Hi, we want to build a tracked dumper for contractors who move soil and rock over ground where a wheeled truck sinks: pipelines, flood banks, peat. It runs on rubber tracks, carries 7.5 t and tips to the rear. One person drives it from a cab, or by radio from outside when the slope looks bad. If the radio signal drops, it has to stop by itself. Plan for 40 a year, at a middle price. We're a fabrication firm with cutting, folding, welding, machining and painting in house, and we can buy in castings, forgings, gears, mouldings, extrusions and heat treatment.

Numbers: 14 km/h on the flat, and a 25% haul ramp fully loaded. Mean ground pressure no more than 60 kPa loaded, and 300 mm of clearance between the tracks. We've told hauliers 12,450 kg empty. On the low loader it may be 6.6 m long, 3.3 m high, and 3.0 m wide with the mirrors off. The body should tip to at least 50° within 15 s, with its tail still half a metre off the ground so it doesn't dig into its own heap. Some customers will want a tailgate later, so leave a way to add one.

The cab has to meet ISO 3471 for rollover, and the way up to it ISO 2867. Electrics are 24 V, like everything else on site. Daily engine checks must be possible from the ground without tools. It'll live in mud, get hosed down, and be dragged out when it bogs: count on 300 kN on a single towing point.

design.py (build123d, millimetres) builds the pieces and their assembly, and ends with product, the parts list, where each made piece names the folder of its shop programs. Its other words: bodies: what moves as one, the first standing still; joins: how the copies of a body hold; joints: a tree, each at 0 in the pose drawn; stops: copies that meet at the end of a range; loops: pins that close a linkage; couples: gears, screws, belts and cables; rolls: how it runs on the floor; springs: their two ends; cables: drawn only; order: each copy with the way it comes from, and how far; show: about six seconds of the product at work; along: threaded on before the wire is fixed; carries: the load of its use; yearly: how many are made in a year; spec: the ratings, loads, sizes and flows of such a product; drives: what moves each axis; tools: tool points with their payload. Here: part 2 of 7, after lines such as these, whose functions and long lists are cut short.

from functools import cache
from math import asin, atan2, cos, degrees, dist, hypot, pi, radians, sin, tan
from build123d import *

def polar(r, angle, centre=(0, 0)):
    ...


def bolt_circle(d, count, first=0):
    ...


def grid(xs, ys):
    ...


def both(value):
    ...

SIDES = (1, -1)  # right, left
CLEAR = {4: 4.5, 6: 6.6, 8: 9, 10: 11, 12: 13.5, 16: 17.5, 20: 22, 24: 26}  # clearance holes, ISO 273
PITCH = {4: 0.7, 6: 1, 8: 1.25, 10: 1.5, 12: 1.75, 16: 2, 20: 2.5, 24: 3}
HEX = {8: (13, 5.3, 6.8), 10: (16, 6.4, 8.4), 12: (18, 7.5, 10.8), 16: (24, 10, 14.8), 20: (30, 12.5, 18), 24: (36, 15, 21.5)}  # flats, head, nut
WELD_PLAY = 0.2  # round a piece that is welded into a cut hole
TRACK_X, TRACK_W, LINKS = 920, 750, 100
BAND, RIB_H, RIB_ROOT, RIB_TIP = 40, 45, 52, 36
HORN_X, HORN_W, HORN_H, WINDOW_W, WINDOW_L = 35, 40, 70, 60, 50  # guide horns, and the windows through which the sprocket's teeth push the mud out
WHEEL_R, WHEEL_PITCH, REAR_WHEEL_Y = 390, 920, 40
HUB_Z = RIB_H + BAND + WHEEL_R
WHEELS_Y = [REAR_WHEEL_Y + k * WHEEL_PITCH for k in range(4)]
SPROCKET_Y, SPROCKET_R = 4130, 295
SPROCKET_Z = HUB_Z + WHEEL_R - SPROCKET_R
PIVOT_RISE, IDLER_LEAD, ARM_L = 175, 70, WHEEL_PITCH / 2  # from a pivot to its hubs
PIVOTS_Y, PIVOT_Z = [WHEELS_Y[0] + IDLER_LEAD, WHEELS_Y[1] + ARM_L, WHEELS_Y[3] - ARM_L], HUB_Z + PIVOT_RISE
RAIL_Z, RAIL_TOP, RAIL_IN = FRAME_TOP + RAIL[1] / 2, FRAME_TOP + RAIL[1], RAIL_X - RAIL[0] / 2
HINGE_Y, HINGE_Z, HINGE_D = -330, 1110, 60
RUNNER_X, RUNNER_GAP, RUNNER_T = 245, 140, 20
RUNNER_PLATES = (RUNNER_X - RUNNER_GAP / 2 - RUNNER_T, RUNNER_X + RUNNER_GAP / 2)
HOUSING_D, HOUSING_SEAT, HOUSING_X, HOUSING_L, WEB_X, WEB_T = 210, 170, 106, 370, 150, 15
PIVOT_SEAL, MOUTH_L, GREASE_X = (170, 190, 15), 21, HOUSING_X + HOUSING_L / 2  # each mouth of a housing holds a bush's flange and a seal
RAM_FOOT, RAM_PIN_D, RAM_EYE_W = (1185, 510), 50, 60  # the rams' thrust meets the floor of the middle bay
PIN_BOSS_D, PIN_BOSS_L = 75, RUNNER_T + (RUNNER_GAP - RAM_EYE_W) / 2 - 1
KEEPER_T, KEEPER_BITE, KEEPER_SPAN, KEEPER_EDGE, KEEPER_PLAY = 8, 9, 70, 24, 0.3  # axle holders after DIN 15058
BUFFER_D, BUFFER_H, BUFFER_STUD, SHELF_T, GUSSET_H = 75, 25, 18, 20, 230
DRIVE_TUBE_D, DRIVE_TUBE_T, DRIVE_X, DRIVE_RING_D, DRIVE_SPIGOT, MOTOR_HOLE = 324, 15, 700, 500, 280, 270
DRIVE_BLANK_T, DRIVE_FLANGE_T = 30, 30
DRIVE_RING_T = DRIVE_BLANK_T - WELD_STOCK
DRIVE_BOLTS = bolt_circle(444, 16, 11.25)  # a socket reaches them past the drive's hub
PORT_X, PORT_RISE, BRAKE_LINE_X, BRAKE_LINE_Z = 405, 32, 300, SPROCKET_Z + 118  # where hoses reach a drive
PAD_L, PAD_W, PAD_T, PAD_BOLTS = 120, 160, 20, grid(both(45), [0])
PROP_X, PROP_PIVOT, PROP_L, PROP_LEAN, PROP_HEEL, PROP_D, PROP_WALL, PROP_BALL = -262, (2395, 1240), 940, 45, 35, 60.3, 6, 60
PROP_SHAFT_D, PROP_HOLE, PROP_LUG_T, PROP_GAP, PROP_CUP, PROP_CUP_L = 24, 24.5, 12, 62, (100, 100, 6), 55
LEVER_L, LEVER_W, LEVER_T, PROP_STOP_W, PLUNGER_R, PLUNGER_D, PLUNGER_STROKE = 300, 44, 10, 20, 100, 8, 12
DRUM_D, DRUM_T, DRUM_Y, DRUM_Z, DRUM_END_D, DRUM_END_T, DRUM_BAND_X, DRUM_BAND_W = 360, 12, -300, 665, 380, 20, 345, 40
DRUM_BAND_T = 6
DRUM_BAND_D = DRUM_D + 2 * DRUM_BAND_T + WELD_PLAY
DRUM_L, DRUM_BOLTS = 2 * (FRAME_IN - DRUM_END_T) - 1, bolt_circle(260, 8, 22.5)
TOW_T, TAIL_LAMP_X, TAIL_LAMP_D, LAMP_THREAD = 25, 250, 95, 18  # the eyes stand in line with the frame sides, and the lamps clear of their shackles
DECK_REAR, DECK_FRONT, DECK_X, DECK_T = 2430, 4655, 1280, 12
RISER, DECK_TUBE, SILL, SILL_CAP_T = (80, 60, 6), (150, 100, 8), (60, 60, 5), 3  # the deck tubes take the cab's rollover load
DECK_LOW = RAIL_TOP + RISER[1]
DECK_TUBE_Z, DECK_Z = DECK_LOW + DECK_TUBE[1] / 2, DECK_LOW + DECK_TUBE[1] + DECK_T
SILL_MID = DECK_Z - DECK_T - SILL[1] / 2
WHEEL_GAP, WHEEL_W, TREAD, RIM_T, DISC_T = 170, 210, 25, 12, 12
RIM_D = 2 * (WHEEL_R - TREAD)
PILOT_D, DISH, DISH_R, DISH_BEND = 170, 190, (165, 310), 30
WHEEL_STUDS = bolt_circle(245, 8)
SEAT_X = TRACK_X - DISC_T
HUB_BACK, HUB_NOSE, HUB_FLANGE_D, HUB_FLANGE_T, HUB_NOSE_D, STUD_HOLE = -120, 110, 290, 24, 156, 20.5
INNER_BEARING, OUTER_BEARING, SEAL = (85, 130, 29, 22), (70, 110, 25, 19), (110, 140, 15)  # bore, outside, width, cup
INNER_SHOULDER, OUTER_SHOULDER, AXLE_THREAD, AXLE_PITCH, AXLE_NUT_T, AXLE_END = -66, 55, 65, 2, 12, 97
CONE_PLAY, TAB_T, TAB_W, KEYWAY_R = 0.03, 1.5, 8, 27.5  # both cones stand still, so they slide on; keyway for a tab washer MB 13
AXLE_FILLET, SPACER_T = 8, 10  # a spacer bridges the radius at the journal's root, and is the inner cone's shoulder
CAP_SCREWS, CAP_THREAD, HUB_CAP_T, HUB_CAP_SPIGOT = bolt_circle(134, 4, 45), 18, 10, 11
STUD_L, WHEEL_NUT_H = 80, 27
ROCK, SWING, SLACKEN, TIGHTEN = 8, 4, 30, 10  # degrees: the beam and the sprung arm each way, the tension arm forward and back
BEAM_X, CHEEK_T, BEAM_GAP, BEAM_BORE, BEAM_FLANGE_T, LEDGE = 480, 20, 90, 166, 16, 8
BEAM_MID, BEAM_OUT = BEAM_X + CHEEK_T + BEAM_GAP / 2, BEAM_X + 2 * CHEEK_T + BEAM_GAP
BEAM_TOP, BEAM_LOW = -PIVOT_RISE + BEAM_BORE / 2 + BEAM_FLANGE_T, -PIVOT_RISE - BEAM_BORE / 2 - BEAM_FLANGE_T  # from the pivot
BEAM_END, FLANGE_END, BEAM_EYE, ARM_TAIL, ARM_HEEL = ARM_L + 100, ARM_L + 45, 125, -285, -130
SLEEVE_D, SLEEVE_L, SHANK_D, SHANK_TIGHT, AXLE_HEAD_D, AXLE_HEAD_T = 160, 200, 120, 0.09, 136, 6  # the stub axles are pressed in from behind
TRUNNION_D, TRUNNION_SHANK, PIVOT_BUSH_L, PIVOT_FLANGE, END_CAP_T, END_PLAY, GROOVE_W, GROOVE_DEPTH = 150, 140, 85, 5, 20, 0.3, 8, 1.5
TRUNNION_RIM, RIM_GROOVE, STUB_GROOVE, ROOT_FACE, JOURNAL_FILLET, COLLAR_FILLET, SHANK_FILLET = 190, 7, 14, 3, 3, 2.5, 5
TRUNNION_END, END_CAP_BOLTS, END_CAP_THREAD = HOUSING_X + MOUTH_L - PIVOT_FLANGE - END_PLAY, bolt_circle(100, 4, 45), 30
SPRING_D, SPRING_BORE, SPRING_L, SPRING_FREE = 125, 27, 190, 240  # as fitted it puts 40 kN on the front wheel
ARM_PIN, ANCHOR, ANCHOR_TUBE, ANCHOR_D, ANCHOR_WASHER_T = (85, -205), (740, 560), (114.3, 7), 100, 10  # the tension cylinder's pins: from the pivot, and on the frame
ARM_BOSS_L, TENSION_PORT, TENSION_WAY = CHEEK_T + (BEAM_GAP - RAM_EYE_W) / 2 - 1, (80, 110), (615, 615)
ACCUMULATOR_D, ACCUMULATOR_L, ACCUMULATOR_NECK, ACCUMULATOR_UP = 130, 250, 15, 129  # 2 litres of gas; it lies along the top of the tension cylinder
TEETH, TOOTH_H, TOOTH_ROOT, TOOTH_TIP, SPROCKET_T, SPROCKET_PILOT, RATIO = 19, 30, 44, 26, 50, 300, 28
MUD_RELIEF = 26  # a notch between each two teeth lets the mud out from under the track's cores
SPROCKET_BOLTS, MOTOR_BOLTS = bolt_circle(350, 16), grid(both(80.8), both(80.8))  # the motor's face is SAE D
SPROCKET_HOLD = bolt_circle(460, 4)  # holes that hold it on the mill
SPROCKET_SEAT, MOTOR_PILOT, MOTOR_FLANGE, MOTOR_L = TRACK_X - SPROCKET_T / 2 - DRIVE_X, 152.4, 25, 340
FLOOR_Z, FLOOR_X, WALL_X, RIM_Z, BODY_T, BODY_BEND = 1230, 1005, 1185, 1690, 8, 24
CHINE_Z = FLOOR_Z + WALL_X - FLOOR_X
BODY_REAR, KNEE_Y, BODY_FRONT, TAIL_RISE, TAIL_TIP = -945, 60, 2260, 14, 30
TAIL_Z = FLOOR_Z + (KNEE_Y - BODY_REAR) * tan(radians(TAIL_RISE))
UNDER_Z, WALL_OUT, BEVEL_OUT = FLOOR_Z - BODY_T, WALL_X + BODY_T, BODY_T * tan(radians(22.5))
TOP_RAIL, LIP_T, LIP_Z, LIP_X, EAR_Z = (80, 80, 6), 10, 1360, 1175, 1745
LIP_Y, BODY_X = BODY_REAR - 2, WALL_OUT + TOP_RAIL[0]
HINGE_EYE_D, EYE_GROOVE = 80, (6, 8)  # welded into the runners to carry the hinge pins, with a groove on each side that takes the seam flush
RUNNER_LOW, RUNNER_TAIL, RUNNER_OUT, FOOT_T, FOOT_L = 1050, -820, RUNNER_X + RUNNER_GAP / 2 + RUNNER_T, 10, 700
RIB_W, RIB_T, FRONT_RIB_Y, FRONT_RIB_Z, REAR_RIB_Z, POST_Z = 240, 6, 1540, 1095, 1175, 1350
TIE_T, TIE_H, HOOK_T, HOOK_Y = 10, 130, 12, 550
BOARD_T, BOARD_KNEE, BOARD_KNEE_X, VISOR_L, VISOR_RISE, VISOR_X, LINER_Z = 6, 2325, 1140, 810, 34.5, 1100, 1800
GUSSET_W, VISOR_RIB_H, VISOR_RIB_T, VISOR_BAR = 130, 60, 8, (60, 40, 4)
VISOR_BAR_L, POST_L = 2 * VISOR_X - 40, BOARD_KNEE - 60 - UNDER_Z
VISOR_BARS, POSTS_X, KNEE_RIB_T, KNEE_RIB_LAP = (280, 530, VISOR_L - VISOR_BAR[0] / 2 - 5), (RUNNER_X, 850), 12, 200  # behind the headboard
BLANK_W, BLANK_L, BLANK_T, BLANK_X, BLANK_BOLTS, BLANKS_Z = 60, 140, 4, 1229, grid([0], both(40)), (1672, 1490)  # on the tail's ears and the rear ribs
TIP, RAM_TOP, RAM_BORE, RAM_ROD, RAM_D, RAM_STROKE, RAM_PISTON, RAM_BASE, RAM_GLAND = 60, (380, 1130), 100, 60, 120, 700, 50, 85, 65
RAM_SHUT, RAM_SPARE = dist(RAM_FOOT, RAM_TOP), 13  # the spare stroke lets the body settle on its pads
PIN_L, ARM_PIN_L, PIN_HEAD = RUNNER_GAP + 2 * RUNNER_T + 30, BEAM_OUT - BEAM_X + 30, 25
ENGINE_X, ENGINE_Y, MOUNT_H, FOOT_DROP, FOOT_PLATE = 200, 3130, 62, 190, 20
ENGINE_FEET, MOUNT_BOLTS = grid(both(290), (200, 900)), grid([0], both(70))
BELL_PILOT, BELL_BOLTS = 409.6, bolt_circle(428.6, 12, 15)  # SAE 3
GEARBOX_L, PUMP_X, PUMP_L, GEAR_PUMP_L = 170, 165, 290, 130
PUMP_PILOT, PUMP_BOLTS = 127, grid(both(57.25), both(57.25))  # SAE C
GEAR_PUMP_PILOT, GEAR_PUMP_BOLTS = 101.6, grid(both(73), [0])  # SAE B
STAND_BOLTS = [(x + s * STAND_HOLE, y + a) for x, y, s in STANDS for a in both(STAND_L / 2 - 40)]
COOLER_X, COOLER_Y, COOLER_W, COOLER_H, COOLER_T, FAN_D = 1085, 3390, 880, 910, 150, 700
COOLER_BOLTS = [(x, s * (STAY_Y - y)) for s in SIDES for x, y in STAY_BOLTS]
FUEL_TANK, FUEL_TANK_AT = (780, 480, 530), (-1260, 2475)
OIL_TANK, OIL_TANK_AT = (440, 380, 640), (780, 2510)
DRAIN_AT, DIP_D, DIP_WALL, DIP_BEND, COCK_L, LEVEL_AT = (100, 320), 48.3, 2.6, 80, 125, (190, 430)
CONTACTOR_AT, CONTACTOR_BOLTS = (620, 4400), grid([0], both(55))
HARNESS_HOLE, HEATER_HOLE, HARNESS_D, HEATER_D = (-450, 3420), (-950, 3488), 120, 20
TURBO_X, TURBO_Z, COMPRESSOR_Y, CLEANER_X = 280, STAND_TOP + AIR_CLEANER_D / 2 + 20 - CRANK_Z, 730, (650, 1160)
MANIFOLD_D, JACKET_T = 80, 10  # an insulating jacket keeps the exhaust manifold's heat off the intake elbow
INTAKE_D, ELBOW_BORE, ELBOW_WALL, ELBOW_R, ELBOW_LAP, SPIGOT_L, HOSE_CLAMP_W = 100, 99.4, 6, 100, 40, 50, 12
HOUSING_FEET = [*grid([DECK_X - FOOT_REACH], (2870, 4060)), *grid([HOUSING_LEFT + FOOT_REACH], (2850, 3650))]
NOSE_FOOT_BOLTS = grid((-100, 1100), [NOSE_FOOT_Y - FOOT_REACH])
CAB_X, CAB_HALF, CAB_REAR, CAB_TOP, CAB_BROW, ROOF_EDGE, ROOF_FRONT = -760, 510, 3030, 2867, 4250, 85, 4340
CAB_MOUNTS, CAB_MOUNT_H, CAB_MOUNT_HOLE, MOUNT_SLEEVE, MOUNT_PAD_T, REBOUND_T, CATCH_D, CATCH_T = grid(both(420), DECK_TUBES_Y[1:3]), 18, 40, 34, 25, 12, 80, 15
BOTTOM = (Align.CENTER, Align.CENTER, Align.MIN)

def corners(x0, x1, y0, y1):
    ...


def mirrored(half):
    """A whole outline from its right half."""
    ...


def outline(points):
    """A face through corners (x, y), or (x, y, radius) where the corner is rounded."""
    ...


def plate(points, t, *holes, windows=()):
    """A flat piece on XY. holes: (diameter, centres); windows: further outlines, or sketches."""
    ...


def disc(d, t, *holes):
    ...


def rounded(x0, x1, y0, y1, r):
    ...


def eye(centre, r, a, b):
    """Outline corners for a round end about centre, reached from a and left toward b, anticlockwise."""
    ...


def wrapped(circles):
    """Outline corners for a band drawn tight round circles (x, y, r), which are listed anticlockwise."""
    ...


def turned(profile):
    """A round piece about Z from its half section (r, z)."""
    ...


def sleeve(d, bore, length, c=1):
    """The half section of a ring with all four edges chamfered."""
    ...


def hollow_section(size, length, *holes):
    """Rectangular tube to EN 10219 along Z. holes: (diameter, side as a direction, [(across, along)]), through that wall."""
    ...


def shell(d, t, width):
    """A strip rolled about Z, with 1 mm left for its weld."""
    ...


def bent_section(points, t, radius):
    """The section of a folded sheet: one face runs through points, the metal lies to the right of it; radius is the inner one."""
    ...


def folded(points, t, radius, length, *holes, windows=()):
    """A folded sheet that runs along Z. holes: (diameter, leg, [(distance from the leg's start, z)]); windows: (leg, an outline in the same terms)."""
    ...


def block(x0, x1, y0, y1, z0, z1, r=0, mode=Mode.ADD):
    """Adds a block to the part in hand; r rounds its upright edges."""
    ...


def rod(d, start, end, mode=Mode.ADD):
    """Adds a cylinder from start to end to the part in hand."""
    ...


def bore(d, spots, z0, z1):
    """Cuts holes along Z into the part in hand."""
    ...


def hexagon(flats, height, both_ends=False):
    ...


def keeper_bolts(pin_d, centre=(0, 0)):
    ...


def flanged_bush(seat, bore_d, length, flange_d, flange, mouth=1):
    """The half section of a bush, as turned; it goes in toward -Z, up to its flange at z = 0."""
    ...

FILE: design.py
def make_drum_shell():
    return shell(DRUM_D, DRUM_T, DRUM_L)


def make_drum_end():
    return disc(DRUM_END_D, DRUM_END_T, (16, DRUM_BOLTS), (120, [(0, 0)]))


def make_drum_band():
    return shell(DRUM_BAND_D, DRUM_BAND_T, DRUM_BAND_W)


def make_tail_lamp():
    return turned([(0, -14), (8, -14), (8, 0), (TAIL_LAMP_D / 2, 0), (TAIL_LAMP_D / 2, 38, 12), (0, 42)])


def make_deck_tube():
    half = DECK_X - SILL[0]
    return hollow_section(DECK_TUBE, 2 * half, *((CAB_MOUNT_HOLE, (0, s), [(0, half + CAB_X + x) for x, _ in CAB_MOUNTS[::2]]) for s in SIDES))


def make_deck_tube_cap():
    """Closes what the sill leaves open."""
    half, height = DECK_TUBE[0] / 2 - 3, DECK_TUBE[1] - SILL[1]
    return plate([(-half, 3, 13), (half, 3, 13), (half, height), (-half, height)], SILL_CAP_T, (6, [(0, 14)]))


def make_sill():
    return hollow_section(SILL, DECK_FRONT - DECK_REAR)


def make_sill_cap():
    return plate(rounded(-27, 27, -27, 27, 7), SILL_CAP_T, (6, [(0, 0)]))


def make_body_pad():
    with BuildPart() as part:
        block(-PAD_W / 2, PAD_W / 2, -PAD_L / 2, PAD_L / 2, 0, PAD_T, 15)
        with Locations(*((x, y, PAD_T) for x, y in PAD_BOLTS)):
            CounterBoreHole(CLEAR[8] / 2, 8, 10)
    return part.part


PROP_TUBE_TOP = PROP_L - (PROP_BALL ** 2 - (PROP_D - 2 * PROP_WALL) ** 2) ** 0.5 / 2  # the ball lies in the tube's mouth
PROP_REACH = dist(polar(PROP_L, 90 + PROP_LEAN, PROP_PIVOT), (HINGE_Y, HINGE_Z))
# The body lies on the prop at 24 degrees, with the ball 2 from the cup's rear wall. Weight and rams put 31 kN on it, or 80 kN at the full 200 bar.
PROP_CUP_Y = HINGE_Y + (PROP_REACH ** 2 - (HINGE_Z - RUNNER_LOW + FOOT_T + PROP_BALL / 2) ** 2) ** 0.5 + PROP_CUP[1] / 2 - PROP_CUP[2] - PROP_BALL / 2 - 2
LEVER_X, PROP_BORE = -DECK_X - PROP_LUG_T - 1 - LEVER_T, PROP_SHAFT_D + WELD_PLAY
PROP_SHAFT_X = (LEVER_X - 4, PROP_X + PROP_GAP / 2 + PROP_LUG_T + 2)


def make_prop():
    """Holds the empty body up for service."""
    with BuildPart() as part:
        add(turned(corners(PROP_D / 2 - PROP_WALL, PROP_D / 2, -PROP_HEEL, PROP_TUBE_TOP)))
        rod(PROP_BORE, (-PROP_D, 0, 0), (PROP_D, 0, 0), Mode.SUBTRACT)
        rod(8, (0, -PROP_D, 0), (0, PROP_D, 0), Mode.SUBTRACT)
    return part.part


def make_prop_ball():
    with BuildPart() as part:
        Sphere(PROP_BALL / 2)
    return part.part


def make_prop_cup():
    return hollow_section(PROP_CUP, PROP_CUP_L)


def make_prop_shaft():
    with BuildPart() as part:
        Cylinder(PROP_SHAFT_D / 2, PROP_SHAFT_X[1] - PROP_SHAFT_X[0], align=BOTTOM)
        rod(8, (-PROP_D, 0, PROP_X - PROP_SHAFT_X[0]), (PROP_D, 0, PROP_X - PROP_SHAFT_X[0]), Mode.SUBTRACT)
    return part.part


def make_prop_lug():
    """Hooks over the deck's rear edge."""
    face, top, low = DECK_REAR - PROP_PIVOT[0], DECK_Z - PROP_PIVOT[1], DECK_LOW + 16 - PROP_PIVOT[1]
    return plate([(face, low), (face, top), (face + 60, top), (face + 60, top + 12), (20, 38, 20), (-38, 38, 36), (-38, -30, 30), (face - 15, low)], PROP_LUG_T, (PROP_HOLE, [(0, 0)]))


def make_prop_quadrant():
    """On the left sill; the plunger locks the lever at both ends of its swing."""
    rear, low = DECK_REAR - PROP_PIVOT[0], SILL_MID - 22 - PROP_PIVOT[1]
    return plate([(rear + 100, low), (rear + 100, low + 44), (55, 155, 15), (-70, 155, 40), (-155, 60, 15), (rear, low)], PROP_LUG_T,
                 (PROP_HOLE, [(0, 0)]), (PLUNGER_D + 0.5, [polar(PLUNGER_R, 90 + a) for a in (0, PROP_LEAN)]))


def make_prop_stop():
    return plate(corners(0, PROP_STOP_W, PLUNGER_R + 10, PLUNGER_R + 45), PROP_LUG_T)


def make_prop_lever():
    w = LEVER_W / 2
    return plate([(-w, -w, w - 1), (w, -w, w - 1), (w, LEVER_L / 2), (14, LEVER_L, 12), (-14, LEVER_L, 12), (-w, LEVER_L / 2)], LEVER_T, (PROP_BORE, [(0, 0)]), (16, [(0, PLUNGER_R)]))


def make_plunger():
    """The index plunger's sleeve, with its spring."""
    with BuildPart() as part:
        add(hexagon(19, 8))
        rod(16, (0, 0, -LEVER_T), (0, 0, 26))
        Hole(PLUNGER_D / 2 + 0.05)
        bore(PLUNGER_D + 3.1, [(0, 0)], -4, PLUNGER_STROKE)
    return part.part


def make_plunger_pin():
    r, tip = PLUNGER_D / 2, 1 - LEVER_T - PLUNGER_STROKE
    return turned([(0, tip), (r - 1, tip), (r, tip + 1), (r, -4), (r + 1.5, -4), (r + 1.5, 0), (r, 0), (r, 26), (9, 26), (9, 36), (16, 40), (16, 50, 6), (0, 50)])


# ---------------------------------------------------------------- running gear
def track_line(grow):
    """The loop that lies grow outside the track's inner face, in (y, z), from the top of the sprocket rearward."""
    rear, last, front = (WHEELS_Y[0], HUB_Z), (WHEELS_Y[-1], HUB_Z), (SPROCKET_Y, SPROCKET_Z)
    ramp = degrees(atan2(front[1] - last[1], front[0] - last[0]) + asin((WHEEL_R - SPROCKET_R) / dist(front, last)))
    wraps = [(rear, WHEEL_R, 90, 270), (last, WHEEL_R, 270, 270 + ramp), (front, SPROCKET_R, 270 + ramp, 450)]
    arcs = [Edge.make_three_point_arc(*(polar(r + grow, w, centre) for w in (a, (a + b) / 2, b))) for centre, r, a, b in wraps]
    return [edge for before, arc in zip(arcs[-1:] + arcs, arcs) for edge in (Edge.make_line(before @ 1, arc @ 0), arc)]


def make_track():
    # The cords lie where the track's pitch is the sprocket's.
    cord = (sum(e.length for e in track_line(0)) / LINKS - 2 * pi * SPROCKET_R / TEETH) / (2 * pi / TEETH - 2 * pi / LINKS)
    line = track_line(cord)

    def station(pitches):
        """On the inner face, with Y pointing into the loop."""
        run = pitches * sum(e.length for e in line) / LINKS
        for edge in line:
            if run <= edge.length:
                break
            run -= edge.length
        way = edge % (run / edge.length)
        return Location(edge @ (run / edge.length), degrees(atan2(way.Y, way.X))) * Pos(0, cord)

    cores = [station(k + 0.5) for k in range(LINKS)]
    with BuildPart() as part:
        with BuildSketch():
            add(Face(Wire(track_line(BAND)), [Wire(track_line(0))]))
            with Locations(*cores):
                Polygon(*mirrored([(RIB_TIP / 2, -BAND - RIB_H), (RIB_ROOT / 2, -BAND + 2)]), align=None)
        extrude(amount=TRACK_W / 2, both=True)
        with BuildSketch(Plane.XY.offset(HORN_X), Plane.XY.offset(-HORN_X - HORN_W)):
            with Locations(*cores):
                Polygon(*mirrored([(RIB_ROOT / 2, -2), (12, HORN_H)]), align=None)
        extrude(amount=HORN_W, clean=False)
        with BuildSketch():
            with Locations(*(station(k) for k in range(LINKS))):
                Polygon(*mirrored([(WINDOW_L / 2, -BAND - 3), (WINDOW_L / 2, 3)]), align=None)
        extrude(amount=WINDOW_W / 2, both=True, clean=False, mode=Mode.SUBTRACT)
    return part.part


DISH_LINE = [(PILOT_D / 2, DISC_T), (DISH_R[0], DISC_T), (DISH_R[1], DISH + DISC_T), (RIM_D / 2 - RIM_T - WELD_PLAY / 2, DISH + DISC_T)]  # its outer face


def make_wheel_disc():
    with BuildPart() as part:
        with BuildSketch(Plane.XZ):
            add(bent_section(DISH_LINE, DISC_T, DISH_BEND))
        revolve(axis=Axis.Z)
        bore(CLEAR[20], WHEEL_STUDS, 0, DISC_T)
    return part.part


def make_wheel_rim():
    return shell(RIM_D, RIM_T, WHEEL_W)


TREAD_PROFILE = [(RIM_D / 2, 0), (WHEEL_R, 5, 10), (WHEEL_R, WHEEL_W - 5, 10), (RIM_D / 2, WHEEL_W)]


def make_wheel_tread():
    return turned(TREAD_PROFILE)


SEAL_SHOULDER = HUB_BACK + SEAL[2]
HUB_NOSE_SIDE = [(HUB_NOSE_D / 2 - 1, HUB_NOSE), (HUB_NOSE_D / 2, HUB_NOSE - 1), (HUB_NOSE_D / 2, 34), (PILOT_D / 2 - 0.1, 27), (PILOT_D / 2 - 0.1, 0),
                 (HUB_FLANGE_D / 2 - 1, 0), (HUB_FLANGE_D / 2, -1), (HUB_FLANGE_D / 2, -HUB_FLANGE_T)]
HUB_BACK_SIDE = [(83, HUB_BACK), (84, HUB_BACK + 1), (84, -HUB_FLANGE_T - 12), (96, -HUB_FLANGE_T), (HUB_FLANGE_D / 2, -HUB_FLANGE_T)]
OUTER_SEAT, INNER_SEAT = (bearing[1] / 2 - 0.035 for bearing in (OUTER_BEARING, INNER_BEARING))  # radii; the cups are 0.07 tight
HUB_NOSE_BORE = [(OUTER_SEAT + 1, HUB_NOSE), (OUTER_SEAT, HUB_NOSE - 2), (OUTER_SEAT, OUTER_SHOULDER), (50, OUTER_SHOULDER)]
HUB_BACK_BORE = [(SEAL[1] / 2 + 1, HUB_BACK), (SEAL[1] / 2, HUB_BACK + 2), (SEAL[1] / 2, SEAL_SHOULDER), (INNER_SEAT + 1, SEAL_SHOULDER),
                 (INNER_SEAT, SEAL_SHOULDER + 1), (INNER_SEAT, INNER_SHOULDER), (58.5, INNER_SHOULDER), (50, INNER_SHOULDER + 30)]


def make_hub():
    with BuildPart() as part:
        add(turned([*HUB_NOSE_SIDE, *HUB_BACK_SIDE[-2::-1], *HUB_BACK_BORE, *HUB_NOSE_BORE[::-1]]))
        bore(STUD_HOLE, WHEEL_STUDS, -HUB_FLANGE_T, 0)
        bore(8, CAP_SCREWS, HUB_NOSE - CAP_THREAD, HUB_NOSE)
        bore(6.8, CAP_SCREWS, HUB_NOSE - CAP_THREAD - 3 * PITCH[8], HUB_NOSE)
    return part.part


HUB_CAP_GROOVE = (52.6, -7.5, -3.5)  # root radius and flanks, for an O-ring 105 x 3
SPIGOT_R = OUTER_SEAT - 0.06
HUB_CAP_PROFILE = [(0, -HUB_CAP_SPIGOT), (SPIGOT_R - 1, -HUB_CAP_SPIGOT), (SPIGOT_R, 1 - HUB_CAP_SPIGOT), (SPIGOT_R, 0),
                   (HUB_NOSE_D / 2, 0), (HUB_NOSE_D / 2, HUB_CAP_T - 2), (HUB_NOSE_D / 2 - 2, HUB_CAP_T), (0, HUB_CAP_T)]


def make_hub_cap():
    with BuildPart() as part:
        add(turned(HUB_CAP_PROFILE))
        add(turned(corners(HUB_CAP_GROOVE[0], SPIGOT_R + 1, *HUB_CAP_GROOVE[1:])), mode=Mode.SUBTRACT)
        bore(CLEAR[8], CAP_SCREWS, 0, HUB_CAP_T)
    return part.part


def make_cap_ring():
    with BuildPart() as part:
        Torus(54, 1.5)
    return part.part


def race(bearing, z):
    """The radius of a cup's raceway, z from its back face."""
    return bearing[1] / 2 - 9 + 0.27 * z


def make_cup(bearing):
    return turned([(race(bearing, 0), 0), (bearing[1] / 2, 0), (bearing[1] / 2, bearing[3]), (race(bearing, bearing[3]), bearing[3])])


def make_cone(bearing):
    """With its rollers and cage."""
    b, width, cup = bearing[0] / 2, bearing[2], bearing[3]
    return turned([(b, 0), (b + 4, 0), (b + 4, 2), (race(bearing, 2) - 0.03, 2), (race(bearing, cup) - 0.03, cup), (b + 9, cup + 3), (b + 9, width), (b, width)])


def make_hub_seal():
    return turned(corners(SEAL[0] / 2, SEAL[1] / 2, 0, SEAL[2]))


def make_axle_nut():
    with BuildPart() as part:
        add(turned(sleeve(85, AXLE_THREAD, AXLE_NUT_T)))
        with PolarLocations(42.5, 4):
            Box(6, 7, AXLE_NUT_T, align=BOTTOM, mode=Mode.SUBTRACT)
    return part.part


def make_tab_washer():
    """MB 13: its inner tab lies in the axle's keyway, and one outer tab is bent into a slot of the nut."""
    with BuildPart() as part:
        add(turned(corners(AXLE_THREAD / 2 + 0.1, 42, 0, TAB_T)))
        block(KEYWAY_R + 0.2, AXLE_THREAD / 2 + 1, 0.1 - TAB_W / 2, TAB_W / 2 - 0.1, 0, TAB_T)
        block(39.7, 39.7 + TAB_T, -3.3, 3.3, 0, 8)
    return part.part


def make_wheel_stud():
    return turned([(0, -8), (16, -8), (16, 0), (STUD_HOLE / 2, 0), (STUD_HOLE / 2, HUB_FLANGE_T - 2), (10, HUB_FLANGE_T), (10, STUD_L - 1), (9, STUD_L), (0, STUD_L)])


def make_wheel_nut():
    """DIN 74361 H, with its captive thrust washer."""
    with BuildPart() as part:
        add(hexagon(HEX[20][0], WHEEL_NUT_H))
        add(turned([(0, 0), (23, 0), (23, 5), (18, 9), (0, 9)]))
        Hole(10)
    return part.part


AXLE_NECK, AXLE_ROOT = BEAM_X - SEAT_X, BEAM_X + SLEEVE_L - SEAT_X  # the sleeve's two ends
AXLE_BACK = AXLE_NECK - AXLE_HEAD_T
CONE_SEAT, NUT_SEAT = INNER_SHOULDER - INNER_BEARING[2], OUTER_SHOULDER + OUTER_BEARING[2]
AXLE_SHOULDER = CONE_SEAT - SPACER_T
INNER_JOURNAL, OUTER_JOURNAL = ((bearing[0] - CONE_PLAY) / 2 for bearing in (INNER_BEARING, OUTER_BEARING))
SHANK_R, KEYWAY_END = (SHANK_D + SHANK_TIGHT) / 2, NUT_SEAT - 1  # the end is the cutter's middle


def axle_profile(stock=0):
    """From the nose back to the head, with stock on the ground seats; a long cone leads from the seal's land to the shank."""
    outer, inner, land, shank = (r + stock for r in (OUTER_JOURNAL, INNER_JOURNAL, SEAL[0] / 2, SHANK_R))
    return [(AXLE_THREAD / 2 - 1.5, AXLE_END), (AXLE_THREAD / 2, AXLE_END - 1.5), (AXLE_THREAD / 2, NUT_SEAT - 5), (outer - 1, NUT_SEAT - 5), (outer, NUT_SEAT - 6),
            (outer, OUTER_SHOULDER - 5), (inner, INNER_SHOULDER + 10), (inner, AXLE_SHOULDER, AXLE_FILLET), (land - 0.5, AXLE_SHOULDER), (land, AXLE_SHOULDER - 1), (land, HUB_BACK - 10),
            (shank, AXLE_ROOT + 3), (shank, AXLE_NECK), (AXLE_HEAD_D / 2, AXLE_NECK), (AXLE_HEAD_D / 2, AXLE_BACK)]


def make_stub_axle():
    with BuildPart() as part:
        add(turned([(0, AXLE_END), *axle_profile(), (0, AXLE_BACK)]))
        block(KEYWAY_R, AXLE_THREAD, -TAB_W / 2, TAB_W / 2, KEYWAY_END, AXLE_END, mode=Mode.SUBTRACT)
        rod(TAB_W, (KEYWAY_R, 0, KEYWAY_END), (AXLE_THREAD, 0, KEYWAY_END), Mode.SUBTRACT)
    return part.part


SPACER_R, SPACER_BORE = SEAL[0] / 2 - 0.2, INNER_BEARING[0] / 2 + 0.05
SPACER_OUTSIDE = [(SPACER_R - 0.3, 0), (SPACER_R, 0.3), (SPACER_R, SPACER_T - 4), (SPACER_R - 2, SPACER_T)]
SPACER_INSIDE = [(SPACER_BORE + AXLE_FILLET, 0), (SPACER_BORE, AXLE_FILLET), (SPACER_BORE, SPACER_T - 0.3), (SPACER_BORE + 0.3, SPACER_T)]


def make_cone_spacer():
    """Its bore clears the axle's radius, and its rim leads the seal on."""
    return turned([*SPACER_OUTSIDE, *SPACER_INSIDE[::-1]])


SLEEVE_PROFILE = sleeve(SLEEVE_D, SHANK_D, SLEEVE_L)


def make_axle_sleeve():
    return turned(SLEEVE_PROFILE)


def cheek(seat, points, axles_y, *holes):
    """Drawn about the pivot; seat is the trunnion's diameter in it."""
    return plate(points, CHEEK_T, (seat + WELD_PLAY, [(0, 0)]), (SLEEVE_D + WELD_PLAY, [(y, -PIVOT_RISE) for y in axles_y]), *holes)


CHEEK_TOP, CHEEK_LOW = BEAM_TOP + LEDGE, BEAM_LOW - LEDGE
HUMP = [(y, CHEEK_TOP) for y in both(165)]
CHEEK_FRONT = [(BEAM_END, CHEEK_LOW, 60), (BEAM_END, CHEEK_TOP, 60), HUMP[0], *eye((0, 0), BEAM_EYE, *HUMP), HUMP[1]]


def make_beam_cheek(seat=TRUNNION_SHANK):
    return cheek(seat, [*CHEEK_FRONT, (-BEAM_END, CHEEK_TOP, 60), (-BEAM_END, CHEEK_LOW, 60)], both(ARM_L))


def make_arm_cheek(seat=TRUNNION_SHANK):
    """Its tail meets a buffer when the wheel drops."""
    return cheek(seat, [*CHEEK_FRONT, (ARM_TAIL, CHEEK_TOP, 15), (ARM_TAIL, CHEEK_TOP - 50, 15), (ARM_HEEL - 15, CHEEK_LOW, 30)], [ARM_L])


def make_idler_cheek(seat=TRUNNION_SHANK):
    return cheek(seat, wrapped([(0, 0, BEAM_EYE), (-IDLER_LEAD, -PIVOT_RISE, 110), (*ARM_PIN, 72)]), [-IDLER_LEAD], (HINGE_EYE_D + WELD_PLAY, [ARM_PIN]), (10, keeper_bolts(HINGE_D, ARM_PIN)))


def make_inner_beam_cheek():
    return make_beam_cheek(TRUNNION_RIM)


def make_inner_arm_cheek():
    return make_arm_cheek(TRUNNION_RIM)


def make_inner_idler_cheek():
    return make_idler_cheek(TRUNNION_RIM)


def flange(rear):
    return plate(corners(-BEAM_GAP / 2, BEAM_GAP / 2, rear, FLANGE_END), BEAM_FLANGE_T)


def make_beam_flange():
    return flange(-FLANGE_END)


def make_arm_top():
    return flange(ARM_TAIL + 10)


def make_arm_bottom():
    return flange(ARM_HEEL)


ARM_BOSS_PROFILE = sleeve(HINGE_EYE_D, HINGE_D, ARM_BOSS_L)


def make_arm_boss():
    return turned(ARM_BOSS_PROFILE)


def make_arm_spring():
    return turned(corners(SPRING_BORE / 2, SPRING_D / 2, 0, SPRING_L))


COLLAR_X, COLLAR_D, JOURNAL_D = HOUSING_X + HOUSING_L - MOUTH_L + PIVOT_FLANGE + END_PLAY, PIVOT_SEAL[0], TRUNNION_D - 0.08
RIM_FOOT, RIM_FLANK = TRUNNION_RIM / 2 - RIM_GROOVE, (CHEEK_T - ROOT_FACE) / 2
TRUNNION_STUB = [(TRUNNION_SHANK / 2 - STUB_GROOVE, BEAM_OUT), (TRUNNION_SHANK / 2, BEAM_OUT - CHEEK_T + ROOT_FACE), (TRUNNION_SHANK / 2, BEAM_X + CHEEK_T, SHANK_FILLET),
                 (RIM_FOOT, BEAM_X + CHEEK_T), (TRUNNION_RIM / 2, BEAM_X + CHEEK_T - RIM_FLANK), (TRUNNION_RIM / 2, BEAM_X + RIM_FLANK)]


def trunnion_journal(stock=0):
    """The outer seal runs on the collar."""
    r, collar = JOURNAL_D / 2 + stock, COLLAR_D / 2 + stock
    return [(r - 2, TRUNNION_END), (r, TRUNNION_END + 3), (r, COLLAR_X, JOURNAL_FILLET), (collar - 1, COLLAR_X), (collar, COLLAR_X + 2), (collar, BEAM_X, COLLAR_FILLET), (RIM_FOOT, BEAM_X)]


def make_trunnion():
    with BuildPart() as part:
        add(turned([(0, TRUNNION_END), *trunnion_journal(), *TRUNNION_STUB[::-1], (0, BEAM_OUT)]))
        bore(16, END_CAP_BOLTS, TRUNNION_END, TRUNNION_END + END_CAP_THREAD)
        bore(14, END_CAP_BOLTS, TRUNNION_END, TRUNNION_END + END_CAP_THREAD + 3 * PITCH[16])
    return part.part


PIVOT_BUSH_PROFILE = flanged_bush(HOUSING_SEAT, TRUNNION_D, PIVOT_BUSH_L, PIVOT_SEAL[1] - 4, PIVOT_FLANGE, JOURNAL_FILLET)


def make_pivot_bush():
    """A groove leads the grease along the journal to the flange and the seal."""
    with BuildPart() as part:
        add(turned(PIVOT_BUSH_PROFILE))
        block(0, TRUNNION_D / 2 + GROOVE_DEPTH, -GROOVE_W / 2, GROOVE_W / 2, -PIVOT_BUSH_L, PIVOT_FLANGE, mode=Mode.SUBTRACT)
    return part.part


def make_pivot_seal():
    return turned(corners(PIVOT_SEAL[0] / 2, PIVOT_SEAL[1] / 2, 0, PIVOT_SEAL[2]))


END_CAP_EDGE = [(COLLAR_D / 2 - 1, 0), (COLLAR_D / 2, 2), (COLLAR_D / 2, END_CAP_T - 1), (COLLAR_D / 2 - 1, END_CAP_T)]


def make_end_cap():
    """The inner seal runs on its rim."""
    with BuildPart() as part:
        add(turned([(0, 0), *END_CAP_EDGE, (0, END_CAP_T)]))
        bore(CLEAR[16], END_CAP_BOLTS, 0, END_CAP_T)
    return part.part


def studded(d, h):
    """A round pad with an M12 stud on its back."""
    return turned([(0, 0), (d / 2, 0), (d / 2, h), (6, h), (6, h + BUFFER_STUD), (0, h + BUFFER_STUD)])


def make_buffer():
    return studded(BUFFER_D, BUFFER_H)


def arm_pin(angle=0):
    """Where the tension cylinder's rod is pinned, with the arm turned forward by angle."""
    return polar(hypot(*ARM_PIN), degrees(atan2(ARM_PIN[1], ARM_PIN[0])) + angle, (PIVOTS_Y[0], PIVOT_Z))

# Charge pressure, 25 bar, keeps 12 kN in the track. A check valve holds it against the drive's pull, and the accumulator gives way at 140 kN on the hub.
# At 200 bar a relief valve lets the oil back into the charge line.
TENSION_IN, TENSION_SET, TENSION_OUT = (dist(ANCHOR, arm_pin(angle)) for angle in (SLACKEN, 0, -TIGHTEN))


def make_adjuster_barrel():
    r, neck, end = ACCUMULATOR_D / 2, ACCUMULATOR_NECK, ACCUMULATOR_NECK + ACCUMULATOR_L
    with BuildPart() as part:
        add(barrel(TENSION_OUT - TENSION_IN, HINGE_D))
        block(-35, 35, RAM_BORE / 2 + 2, ACCUMULATOR_UP + 21, TENSION_PORT[1] - 30, TENSION_PORT[1] + 30)  # check valve, relief valve and release screw
        add(Pos(0, ACCUMULATOR_UP, TENSION_PORT[1] + 30) * turned([(0, 0), (20, 0), (20, neck), (r, neck, 25), (r, end, 30), (0, end)]))  # accumulator
    return part.part


def make_adjuster_rod():
    return piston_rod(TENSION_SET - TENSION_IN, TENSION_SET, HINGE_D)


def make_sprocket():
    root = degrees(asin(TOOTH_ROOT / 2 / SPROCKET_R))
    with BuildPart() as part:
        with BuildSketch():
            Circle(SPROCKET_R)
            with PolarLocations(0, TEETH, 90):
                add(outline([polar(SPROCKET_R, -root), (SPROCKET_R + TOOTH_H, -TOOTH_TIP / 2, 8), (SPROCKET_R + TOOTH_H, TOOTH_TIP / 2, 8), polar(SPROCKET_R, root)]))
            with PolarLocations(SPROCKET_R, TEETH, 90 + 180 / TEETH):
                Circle(MUD_RELIEF / 2, mode=Mode.SUBTRACT)
            Circle(SPROCKET_PILOT / 2, mode=Mode.SUBTRACT)
        extrude(amount=SPROCKET_T)
        bore(CLEAR[20], SPROCKET_BOLTS, 0, SPROCKET_T)
        bore(CLEAR[6], SPROCKET_HOLD, 0, SPROCKET_T)
    return part.part


def make_drive_spindle():
    """The final drive's fixed part, with the parking brake."""
    flange, r = DRIVE_RING_T, DRIVE_SPIGOT / 2 - 0.05
    with BuildPart() as part:
        add(turned([(MOTOR_PILOT / 2, 0), (r - 2, 0), (r, 2), (r, flange), (DRIVE_RING_D / 2, flange), (DRIVE_RING_D / 2, flange + DRIVE_FLANGE_T),
                    (195, flange + DRIVE_FLANGE_T), (170, flange + 45), (170, 100),
                    (105, 100), (105, 200), (125, 200), (125, 215), (30.05, 215), (30.05, 14), (MOTOR_PILOT / 2, 14)]))
        bore(CLEAR[20], DRIVE_BOLTS, flange, flange + DRIVE_FLANGE_T)
        bore(20, MOTOR_BOLTS, 0, 35)
    return part.part


def make_drive_hub():
    """The turning gear housing, with both planetary stages."""
    r, seat = SPROCKET_PILOT / 2 - 0.15, SPROCKET_SEAT
    with BuildPart() as part:
        add(turned([(105.05, 100.1), (170, 100.1), (170, seat - 40), (198, seat - 35), (198, seat), (r, seat), (r, 315), (r - 12, 327), (125, 327), (120, 345), (0, 345),
                    (0, 300.1), (30.05, 300.1), (30.05, 215.1), (125.1, 215.1), (125.1, 199.9), (105.05, 199.9)]))
        bore(20, SPROCKET_BOLTS, seat - 34, seat)
        for x, y in bolt_circle(200, 10):  # the cover's screws
            rod(16, (x, y, 345), (x, y, 353))
    return part.part


def make_drive_sun():
    """The input shaft with its sun gear, splined to the motor."""
    return turned([(22, 20), (30, 20), (30, 300), (0, 300), (0, 75), (22, 75)])


def make_travel_motor():
    with BuildPart() as part:
        block(-100, 100, -100, 100, -MOTOR_FLANGE, 0, 20)
        add(turned([(0, 12), (MOTOR_PILOT / 2 - 0.03, 12), (MOTOR_PILOT / 2 - 0.03, -MOTOR_FLANGE), (88, -60), (88, 90 - MOTOR_L), (0, 90 - MOTOR_L)]))
        block(-75, 75, -75, 75, -MOTOR_L, 90 - MOTOR_L, 30)  # port block
        for y in both(PORT_RISE):  # 1 inch split flanges
            rod(56, (-60, y, PORT_X - DRIVE_X), (-98, y, PORT_X - DRIVE_X))
        rod(24, (80, 0, -150), (112, 0, -150))  # speed pickup
        bore(CLEAR[20], MOTOR_BOLTS, -MOTOR_FLANGE, 0)
        bore(44.1, [(0, 0)], -60, 12)
        bore(130.1, [(0, 0)], -220.1, -59.9)
    return part.part


def make_motor_shaft():
    """With its cylinder block."""
    return turned([(0, -220), (65, -220), (65, -60), (22, -60), (22, 74), (0, 74)])


# ---------------------------------------------------------------- body
def make_trough():
    return folded(mirrored([(WALL_X, RIM_Z), (WALL_X, CHINE_Z), (FLOOR_X, FLOOR_Z)])[::-1], BODY_T, BODY_BEND, BODY_FRONT - KNEE_Y)


TAIL_FLOOR = [(FLOOR_X, KNEE_Y, FLOOR_Z), (-FLOOR_X, KNEE_Y, FLOOR_Z), (TAIL_TIP - WALL_X, BODY_REAR, TAIL_Z), (WALL_X - TAIL_TIP, BODY_REAR, TAIL_Z)]
TAIL_BEVEL = [(WALL_X, KNEE_Y, CHINE_Z), (FLOOR_X, KNEE_Y, FLOOR_Z), (WALL_X - TAIL_TIP, BODY_REAR, TAIL_Z), (WALL_X, BODY_REAR, TAIL_Z + TAIL_TIP)]


def facet_plane(points):
    """The plane of a facet, with Z pointing down and out of the body."""
    a, b, c = map(Vector, points[:3])
    normal = (b - a).cross(c - a)
    return Plane(a, b - a, normal if normal.Z < 0 else -normal)


def facet(points):
    return plate([tuple(facet_plane(points).to_local_coords(Vector(p)))[:2] for p in points], BODY_T)


def make_tail_floor():
    return facet(TAIL_FLOOR)


def make_tail_bevel():
    return facet(TAIL_BEVEL)


def make_tail_side():
    return plate([(KNEE_Y, CHINE_Z), (KNEE_Y, RIM_Z), (LIP_Y, RIM_Z), (LIP_Y, TAIL_Z + TAIL_TIP), (BODY_REAR, TAIL_Z + TAIL_TIP)], BODY_T)


def make_tail_lip():
    """Frames the open end of the tail; its ears are tapped for a tailgate's brackets."""
    return plate(mirrored([(LIP_X, LIP_Z, 10), (BODY_X, RIM_Z - 100), (BODY_X, EAR_Z, 40), (WALL_X, EAR_Z, 40), (WALL_X, TAIL_Z + TAIL_TIP), (WALL_X - TAIL_TIP, TAIL_Z)]),
                 LIP_T, (10, grid(both(BLANK_X), [BLANKS_Z[0] + z for _, z in BLANK_BOLTS])))


def make_blanking_plate():
    """Covers the tapped holes for a tailgate."""
    return plate(rounded(-BLANK_W / 2, BLANK_W / 2, -BLANK_L / 2, BLANK_L / 2, 28), BLANK_T, (CLEAR[10], BLANK_BOLTS))


def make_top_rail():
    return hollow_section(TOP_RAIL, BODY_FRONT - LIP_Y)


def under_tail(y):
    """The height of the tail's underside."""
    return FLOOR_Z - BODY_T / cos(radians(TAIL_RISE)) + (KNEE_Y - y) * tan(radians(TAIL_RISE))


def make_runner():
    hinge, rear, low = (HINGE_Y, HINGE_Z), (HINGE_Y - 200, under_tail(HINGE_Y - 200) - 60), (KNEE_Y, RUNNER_LOW)
    return plate([(BODY_FRONT, RUNNER_LOW + 60), (BODY_FRONT, UNDER_Z), (KNEE_Y - 2, UNDER_Z), (RUNNER_TAIL, under_tail(RUNNER_TAIL)), (RUNNER_TAIL, under_tail(RUNNER_TAIL) - 25),
                  rear, *eye(hinge, HINGE_Z - RUNNER_LOW, rear, low), (BODY_FRONT - 60, RUNNER_LOW)], RUNNER_T,
                 (HINGE_EYE_D + WELD_PLAY, [hinge]), (PIN_BOSS_D + WELD_PLAY, [RAM_TOP]), (10, keeper_bolts(HINGE_D, hinge) + keeper_bolts(RAM_PIN_D, RAM_TOP)))


HINGE_EYE_RIM = [(HINGE_EYE_D / 2 - EYE_GROOVE[0], 0), (HINGE_EYE_D / 2, EYE_GROOVE[1]), (HINGE_EYE_D / 2, RUNNER_T - EYE_GROOVE[1]), (HINGE_EYE_D / 2 - EYE_GROOVE[0], RUNNER_T)]
HINGE_EYE_PROFILE = [(HINGE_D / 2 + 1, 0), *HINGE_EYE_RIM, (HINGE_D / 2 + 1, RUNNER_T), (HINGE_D / 2, RUNNER_T - 1), (HINGE_D / 2, 1)]


def make_hinge_eye():
    return turned(HINGE_EYE_PROFILE)


def make_runner_foot():
    return plate(corners(-RUNNER_GAP / 2 - 10, RUNNER_GAP / 2 + 10, -FOOT_L, 0), FOOT_T)


def make_runner_tie():
    return plate(corners(-RUNNER_PLATES[0], RUNNER_PLATES[0], -TIE_H, 0), TIE_T)


def make_hinge_web():
    """Closes the runners over the hinge."""
    return plate(corners(-RUNNER_GAP / 2, RUNNER_GAP / 2, -TIE_H, 0), TIE_T)


HULL = [(RUNNER_OUT, UNDER_Z), (FLOOR_X + BEVEL_OUT, UNDER_Z), (WALL_OUT, CHINE_Z - BEVEL_OUT)]  # the trough's outside
FRONT_RIB = [(RUNNER_OUT, FRONT_RIB_Z + RIB_T), (FLOOR_X - 10, FRONT_RIB_Z + RIB_T), (WALL_OUT - 25, CHINE_Z - BEVEL_OUT - 32)]  # inside of the straps
REAR_RIB = [(RUNNER_OUT, REAR_RIB_Z + RIB_T), (FLOOR_X + 15, REAR_RIB_Z + RIB_T), (BODY_X - 12, POST_Z), (BODY_X - 12, RIM_Z - TOP_RAIL[1])]


def make_front_rib_web():
    return plate([FRONT_RIB[0], (*FRONT_RIB[1], 15), FRONT_RIB[2], (FRONT_RIB[2][0] - 3.5, FRONT_RIB[2][1] + 3.5), *HULL[1::-1]], RIB_T)


def make_front_rib_strap():
    return folded(FRONT_RIB, RIB_T, 15, RIB_W)


def make_rear_rib_web():
    return plate([REAR_RIB[0], (*REAR_RIB[1], 15), (*REAR_RIB[2], 15), REAR_RIB[3], (WALL_OUT, REAR_RIB[3][1]), *HULL[::-1]], RIB_T, (10, [(BLANK_X, BLANKS_Z[1] + z) for _, z in BLANK_BOLTS]))


def make_rear_rib_strap():
    return folded(REAR_RIB, RIB_T, 15, RIB_W)


def make_outrigger():
    return plate([(RUNNER_OUT, UNDER_Z - 150), (FLOOR_X - 40, UNDER_Z - 20), (FLOOR_X - 40, UNDER_Z), (RUNNER_OUT, UNDER_Z)], TIE_T)


def make_lashing_hook():
    return plate([(-70, 0), (-70, -8), (-30, -35), (-30, -95, 28), (45, -95, 28), (45, -50, 6), (28, -50, 6), (28, -76, 12), (-8, -76, 12), (-8, -30), (50, -8), (50, 0)], HOOK_T)


BOARD_LINE = [polar(VISOR_L, VISOR_RISE, (BODY_FRONT, BOARD_KNEE)), (BODY_FRONT, BOARD_KNEE), (BODY_FRONT, UNDER_Z - 12)]  # its face to the load
VISOR = Plane((0, BODY_FRONT, BOARD_KNEE), (1, 0, 0), (0, -sin(radians(VISOR_RISE)), cos(radians(VISOR_RISE))))  # Y runs up the visor


def make_headboard():
    """Built in the machine's axes."""
    lower = [(FLOOR_X + 12, UNDER_Z - 12), (WALL_OUT + 10, CHINE_Z - 10), (WALL_OUT + 10, RIM_Z - TOP_RAIL[1]), (BODY_X, RIM_Z - TOP_RAIL[1]), (BODY_X, RIM_Z), (WALL_OUT + 4, RIM_Z),
             (BOARD_KNEE_X, BOARD_KNEE - 30), (BOARD_KNEE_X, BOARD_KNEE + 50)]
    with BuildPart() as part:
        with BuildSketch(Plane.YZ):
            add(bent_section(BOARD_LINE[::-1], BOARD_T, 15))
        extrude(amount=BODY_X + 10, both=True)
        with BuildSketch(Plane.XZ.offset(-BODY_FRONT)):
            add(outline(mirrored(lower[:-1] + [(BOARD_KNEE_X, EAR_Z + 2000)])))
        extrude(amount=-VISOR_L, mode=Mode.INTERSECT)
        with BuildSketch(VISOR):
            for s in SIDES:
                add(outline([(s * BOARD_KNEE_X, 30), (s * VISOR_X, VISOR_L), (s * BOARD_KNEE_X, VISOR_L)]))
        extrude(amount=-BOARD_T, mode=Mode.SUBTRACT)
    return part.part


def make_liner():
    return plate(mirrored([(FLOOR_X - 12, FLOOR_Z + 8), (WALL_X - 10, CHINE_Z + 8), (WALL_X - 10, RIM_Z - 90), (WALL_X - 140, LINER_Z)]), BOARD_T)


GUSSET_LEAN = degrees(atan2(WALL_OUT + 4 - BOARD_KNEE_X, BOARD_KNEE - 30 - RIM_Z))


def make_board_gusset():
    """Welded to the headboard, and with its whole foot to the rim of the trough."""
    high = BOARD_KNEE - 40 - RIM_Z
    return plate([(0, 0), (0, high), (-25, high), (-GUSSET_W, 0)], BOARD_T)


def make_visor_rib():
    return plate([(40, 0), (VISOR_L, 0), (VISOR_L, -VISOR_RIB_H + 15), (VISOR_L - 25, -VISOR_RIB_H), (60, -VISOR_RIB_H)], VISOR_RIB_T)


def make_visor_bar():
    return hollow_section(VISOR_BAR, VISOR_BAR_L)


def make_board_post():
    return hollow_section(TOP_RAIL, POST_L)


def make_knee_rib():
    """Lapped on a post, it carries the visor across the fold; it is notched over two bars and ends on the third."""
    under = lambda along, depth: tuple(VISOR.from_local_coords((0, along, -BOARD_T - depth)))[1:]
    back, top, (w, h, _) = BODY_FRONT + BOARD_T, UNDER_Z + POST_L, VISOR_BAR
    notches = [under(u + a, depth) for u in VISOR_BARS[1::-1] for a, depth in ((w / 2 + WELD_PLAY, 0), (w / 2 + WELD_PLAY, h), (-w / 2 - WELD_PLAY, h), (-w / 2 - WELD_PLAY, 0))]
    return plate([(back, top - KNEE_RIB_LAP), (back + TOP_RAIL[1], top - KNEE_RIB_LAP), (back + TOP_RAIL[1], top, 40), under(VISOR_BARS[2] - w / 2, h), under(VISOR_BARS[2] - w / 2, 0),
                  *notches, (*under(BOARD_T * tan(radians(45 - VISOR_RISE / 2)), 0), 20)], KNEE_RIB_T)


def pin_profile(d, length):
    """Ground 0.04 under its bores."""
    r = d / 2 - 0.02
    return [(0, 0), (r - 2, 0), (r, 5), (r, length - 2), (r - 2, length), (0, length)]


SLOT_CORNER = 0.5


def pin(d, length):
    slot = length - PIN_HEAD
    with BuildPart() as part:
        add(turned(pin_profile(d, length)))
        with BuildSketch(Plane.YZ):
            add(outline(rounded(d / 2 - KEEPER_BITE, d, slot - KEEPER_PLAY, slot + KEEPER_T + KEEPER_PLAY, SLOT_CORNER)))
        extrude(amount=d, both=True, mode=Mode.SUBTRACT)
    return part.part


def make_hinge_pin():
    return pin(HINGE_D, PIN_L)


def make_ram_pin():
    return pin(RAM_PIN_D, PIN_L)


def make_arm_pin():
    return pin(HINGE_D, ARM_PIN_L)


def make_keeper():
    return plate(rounded(-55, 55, -KEEPER_EDGE + 0.2, 18, 5), KEEPER_T, (CLEAR[10], grid(both(KEEPER_SPAN / 2), [0])))


def ram_eye(z, pin_d):
    """Adds an eye with its spherical bearing, about X."""
    rod(RAM_D, (-RAM_EYE_W / 2 + 8, 0, z), (RAM_EYE_W / 2 - 8, 0, z))
    rod(pin_d + 20, (-RAM_EYE_W / 2, 0, z), (RAM_EYE_W / 2, 0, z))
    rod(pin_d, (-RAM_EYE_W, 0, z), (RAM_EYE_W, 0, z), Mode.SUBTRACT)


def barrel(stroke, pin_d):
    room = RAM_BASE + stroke + RAM_PISTON
    with BuildPart() as part:
        add(turned([(0, 50), (RAM_D / 2 - 15, 50), (RAM_D / 2, 65), (RAM_D / 2, room), (RAM_D / 2 + 4, room), (RAM_D / 2 + 4, room + RAM_GLAND), (RAM_ROD / 2, room + RAM_GLAND),
                    (RAM_ROD / 2, room), (RAM_BORE / 2, room), (RAM_BORE / 2, RAM_BASE), (0, RAM_BASE)]))
        ram_eye(0, pin_d)
    return part.part


def piston_rod(out, length, pin_d):
    """So far out of its barrel, with length between the pins."""
    z, r, piston = RAM_BASE + out, RAM_ROD / 2 - 0.04, RAM_BORE / 2 - 0.04
    with BuildPart() as part:
        add(turned([(0, z), (piston, z), (piston, z + RAM_PISTON), (r, z + RAM_PISTON), (r, length - 45), (0, length - 45)]))
        ram_eye(length, pin_d)
    return part.part


RAM_ROOM, RAM_VALVE_END = RAM_BASE + RAM_STROKE + RAM_PISTON, 190


def make_ram_barrel():
    with BuildPart() as part:
        add(barrel(RAM_STROKE, RAM_PIN_D))
        block(-35, 35, RAM_BORE / 2 + 2, 110, 100, RAM_VALVE_END)  # load-holding valve
        rod(18, (0, 72, RAM_VALVE_END), (0, 72, RAM_ROOM - 20))  # pipe to the rod side
        block(-16, 16, RAM_BORE / 2 + 2, 86, RAM_ROOM - 35, RAM_ROOM - 3)
    return part.part


def make_ram_rod():
    return piston_rod(RAM_SPARE, RAM_SHUT, RAM_PIN_D)


# ---------------------------------------------------------------- power unit and tanks
def make_deck_plate():
    shifted = lambda spots, x, y: [(x + u, y + v) for u, v in spots]
    mounts = shifted(ENGINE_FEET, ENGINE_X, ENGINE_Y)
    bolts = [*(p for x, y in mounts for p in shifted(MOUNT_BOLTS, x, y)), *STAND_BOLTS, *shifted(COOLER_BOLTS, COOLER_X, COOLER_Y), *HOUSING_FEET, *NOSE_FOOT_BOLTS,
             *shifted(tank_bolts(FUEL_TANK), *FUEL_TANK_AT), *shifted(tank_bolts(OIL_TANK), *OIL_TANK_AT), *STRAP_BOLTS, *shifted(CONTACTOR_BOLTS, *CONTACTOR_AT)]
    return plate(rounded(5 - DECK_X, DECK_X - 5, DECK_REAR + 5, DECK_FRONT - 5, 10), DECK_T, (10, bolts), (HARNESS_D, [HARNESS_HOLE, HEATER_HOLE]),
                 (CAB_MOUNT_HOLE, shifted(CAB_MOUNTS, CAB_X, 0)), (70, shifted((FUEL_TANK_AT, OIL_TANK_AT), *DRAIN_AT)), windows=[rounded(-70, RAIL_IN, 2580, 3070, 30), rounded(0, RAIL_IN, 3240, 4120, 30)])


def make_mount():
    with BuildPart() as part:
        block(-52, 52, -88, 88, 0, 5, 25)
        add(turned([(0, 5), (50, 5), (42, MOUNT_H - 6), (42, MOUNT_H), (0, MOUNT_H)]))
        bore(CLEAR[10], MOUNT_BOLTS, 0, 5)
        bore(16, [(0, 0)], MOUNT_H - 40, MOUNT_H)
    return part.part


def make_engine():
    """About the middle of its flywheel housing's face."""
    with BuildPart() as part:
        rod(470, (0, 0, 0), (0, 130, 0))
        block(-150, 150, 120, 1000, -150, 330, 20)  # crankcase
        block(-135, 135, 145, 970, -340, -150, 40)  # sump
        block(-130, 130, 130, 980, 330, 480, 20)  # head
        block(-95, 95, 160, 920, 480, 580, 40)  # valve cover
        rod(230, (0, 1000, 0), (0, 1060, 0))  # damper
        rod(140, (0, 1000, 250), (0, 1055, 250))  # water pump
        rod(150, (215, 830, 230), (215, 1050, 230))  # alternator
        rod(110, (195, 120, 0), (195, 430, 0))  # starter
        rod(MANIFOLD_D + 2 * JACKET_T, (160, 190, 400), (160, 800, 400))  # exhaust manifold in its jacket
        for y in (400, 570):  # turbine and compressor
            rod(200, (TURBO_X, y, TURBO_Z), (TURBO_X, y + 90, TURBO_Z))
        rod(INTAKE_D, (TURBO_X, 370, TURBO_Z), (TURBO_X, COMPRESSOR_Y, TURBO_Z))
        rod(INTAKE_D - 8, (TURBO_X, 640, TURBO_Z), (TURBO_X, COMPRESSOR_Y, TURBO_Z), Mode.SUBTRACT)
        rod(70, (60, 850, 540), (130, 850, 540))  # thermostat
        block(-240, -140, 950, 1100, 100, 140, 10)  # service bracket, behind the engine hatch
        block(-240, 110, 1080, 1170, 100, 140, 10)
        for d, x, low in ((90, -180, -90), (100, -60, -100), (40, 60, 20)):  # fuel filter, oil filter, oil filler with dipstick
            rod(d, (x, 1125, low), (x, 1125, 100))
        rod(90, (-150, 130, 420), (-150, 900, 420))  # inlet manifold
        block(-195, -140, 480, 760, 60, 270, 10)  # engine controller
        block(-190, -140, 340, 400, -80, -20, 5)  # ports for the cab's heater
        for x, y in ENGINE_FEET:
            block(*sorted((x * 0.4, x * 1.17)), y - 50, y + 50, -FOOT_DROP, FOOT_PLATE - FOOT_DROP, 10)
            block(*sorted((x * 0.4, x * 0.8)), y - 50, y + 50, -FOOT_DROP, -90, 10)
        bore(CLEAR[16], ENGINE_FEET, -FOOT_DROP, FOOT_PLATE - FOOT_DROP)
        rod(BELL_PILOT, (0, 0, 0), (0, 10, 0), Mode.SUBTRACT)
        rod(380, (0, 0, 0), (0, 70, 0), Mode.SUBTRACT)
        for x, z in BELL_BOLTS:
            rod(10, (x, 0, z), (x, 25, z), Mode.SUBTRACT)
    return part.part


def make_coupling():
    return turned([(25, -70), (176, -70), (176, -58), (140, -58), (140, -25), (55, -25), (55, -10), (25, -10)])


def make_pump_gearbox():
    """Z runs rearward from the flywheel housing."""
    with BuildPart() as part:
        add(turned([(0, -60), (25, -60), (25, -8), (BELL_PILOT / 2 - 0.05, -8), (BELL_PILOT / 2 - 0.05, 0), (228, 0), (228, 15), (192, 15), (170, 75), (0, 75)]))
        block(-PUMP_X - 135, PUMP_X + 135, -135, 135, 70, GEARBOX_L, 90)
        bore(CLEAR[10], BELL_BOLTS, 0, 15)
        bore(PUMP_PILOT, grid(both(PUMP_X), [0]), GEARBOX_L - 14, GEARBOX_L)
        bore(12, [(s * PUMP_X + x, y) for s in SIDES for x, y in PUMP_BOLTS], GEARBOX_L - 28, GEARBOX_L)
    return part.part


def make_travel_pump():
    with BuildPart() as part:
        rod(PUMP_PILOT - 0.05, (0, 0, -12), (0, 0, 90))
        block(-75, 75, -75, 75, 0, 20, 15)
        block(-110, 110, -110, 110, 80, PUMP_L, 35)
        block(-60, 60, 100, 165, 110, 220, 8)  # control with its two solenoids
        rod(45, (-115, 140, 165), (115, 140, 165))
        for z in (130, 220):  # 1 inch split flanges
            rod(60, (0, -100, z), (0, -135, z))
        bore(CLEAR[12], PUMP_BOLTS, 0, 20)
        bore(GEAR_PUMP_PILOT, [(0, 0)], PUMP_L - 12, PUMP_L)
        bore(12, GEAR_PUMP_BOLTS, PUMP_L - 28, PUMP_L)
    return part.part
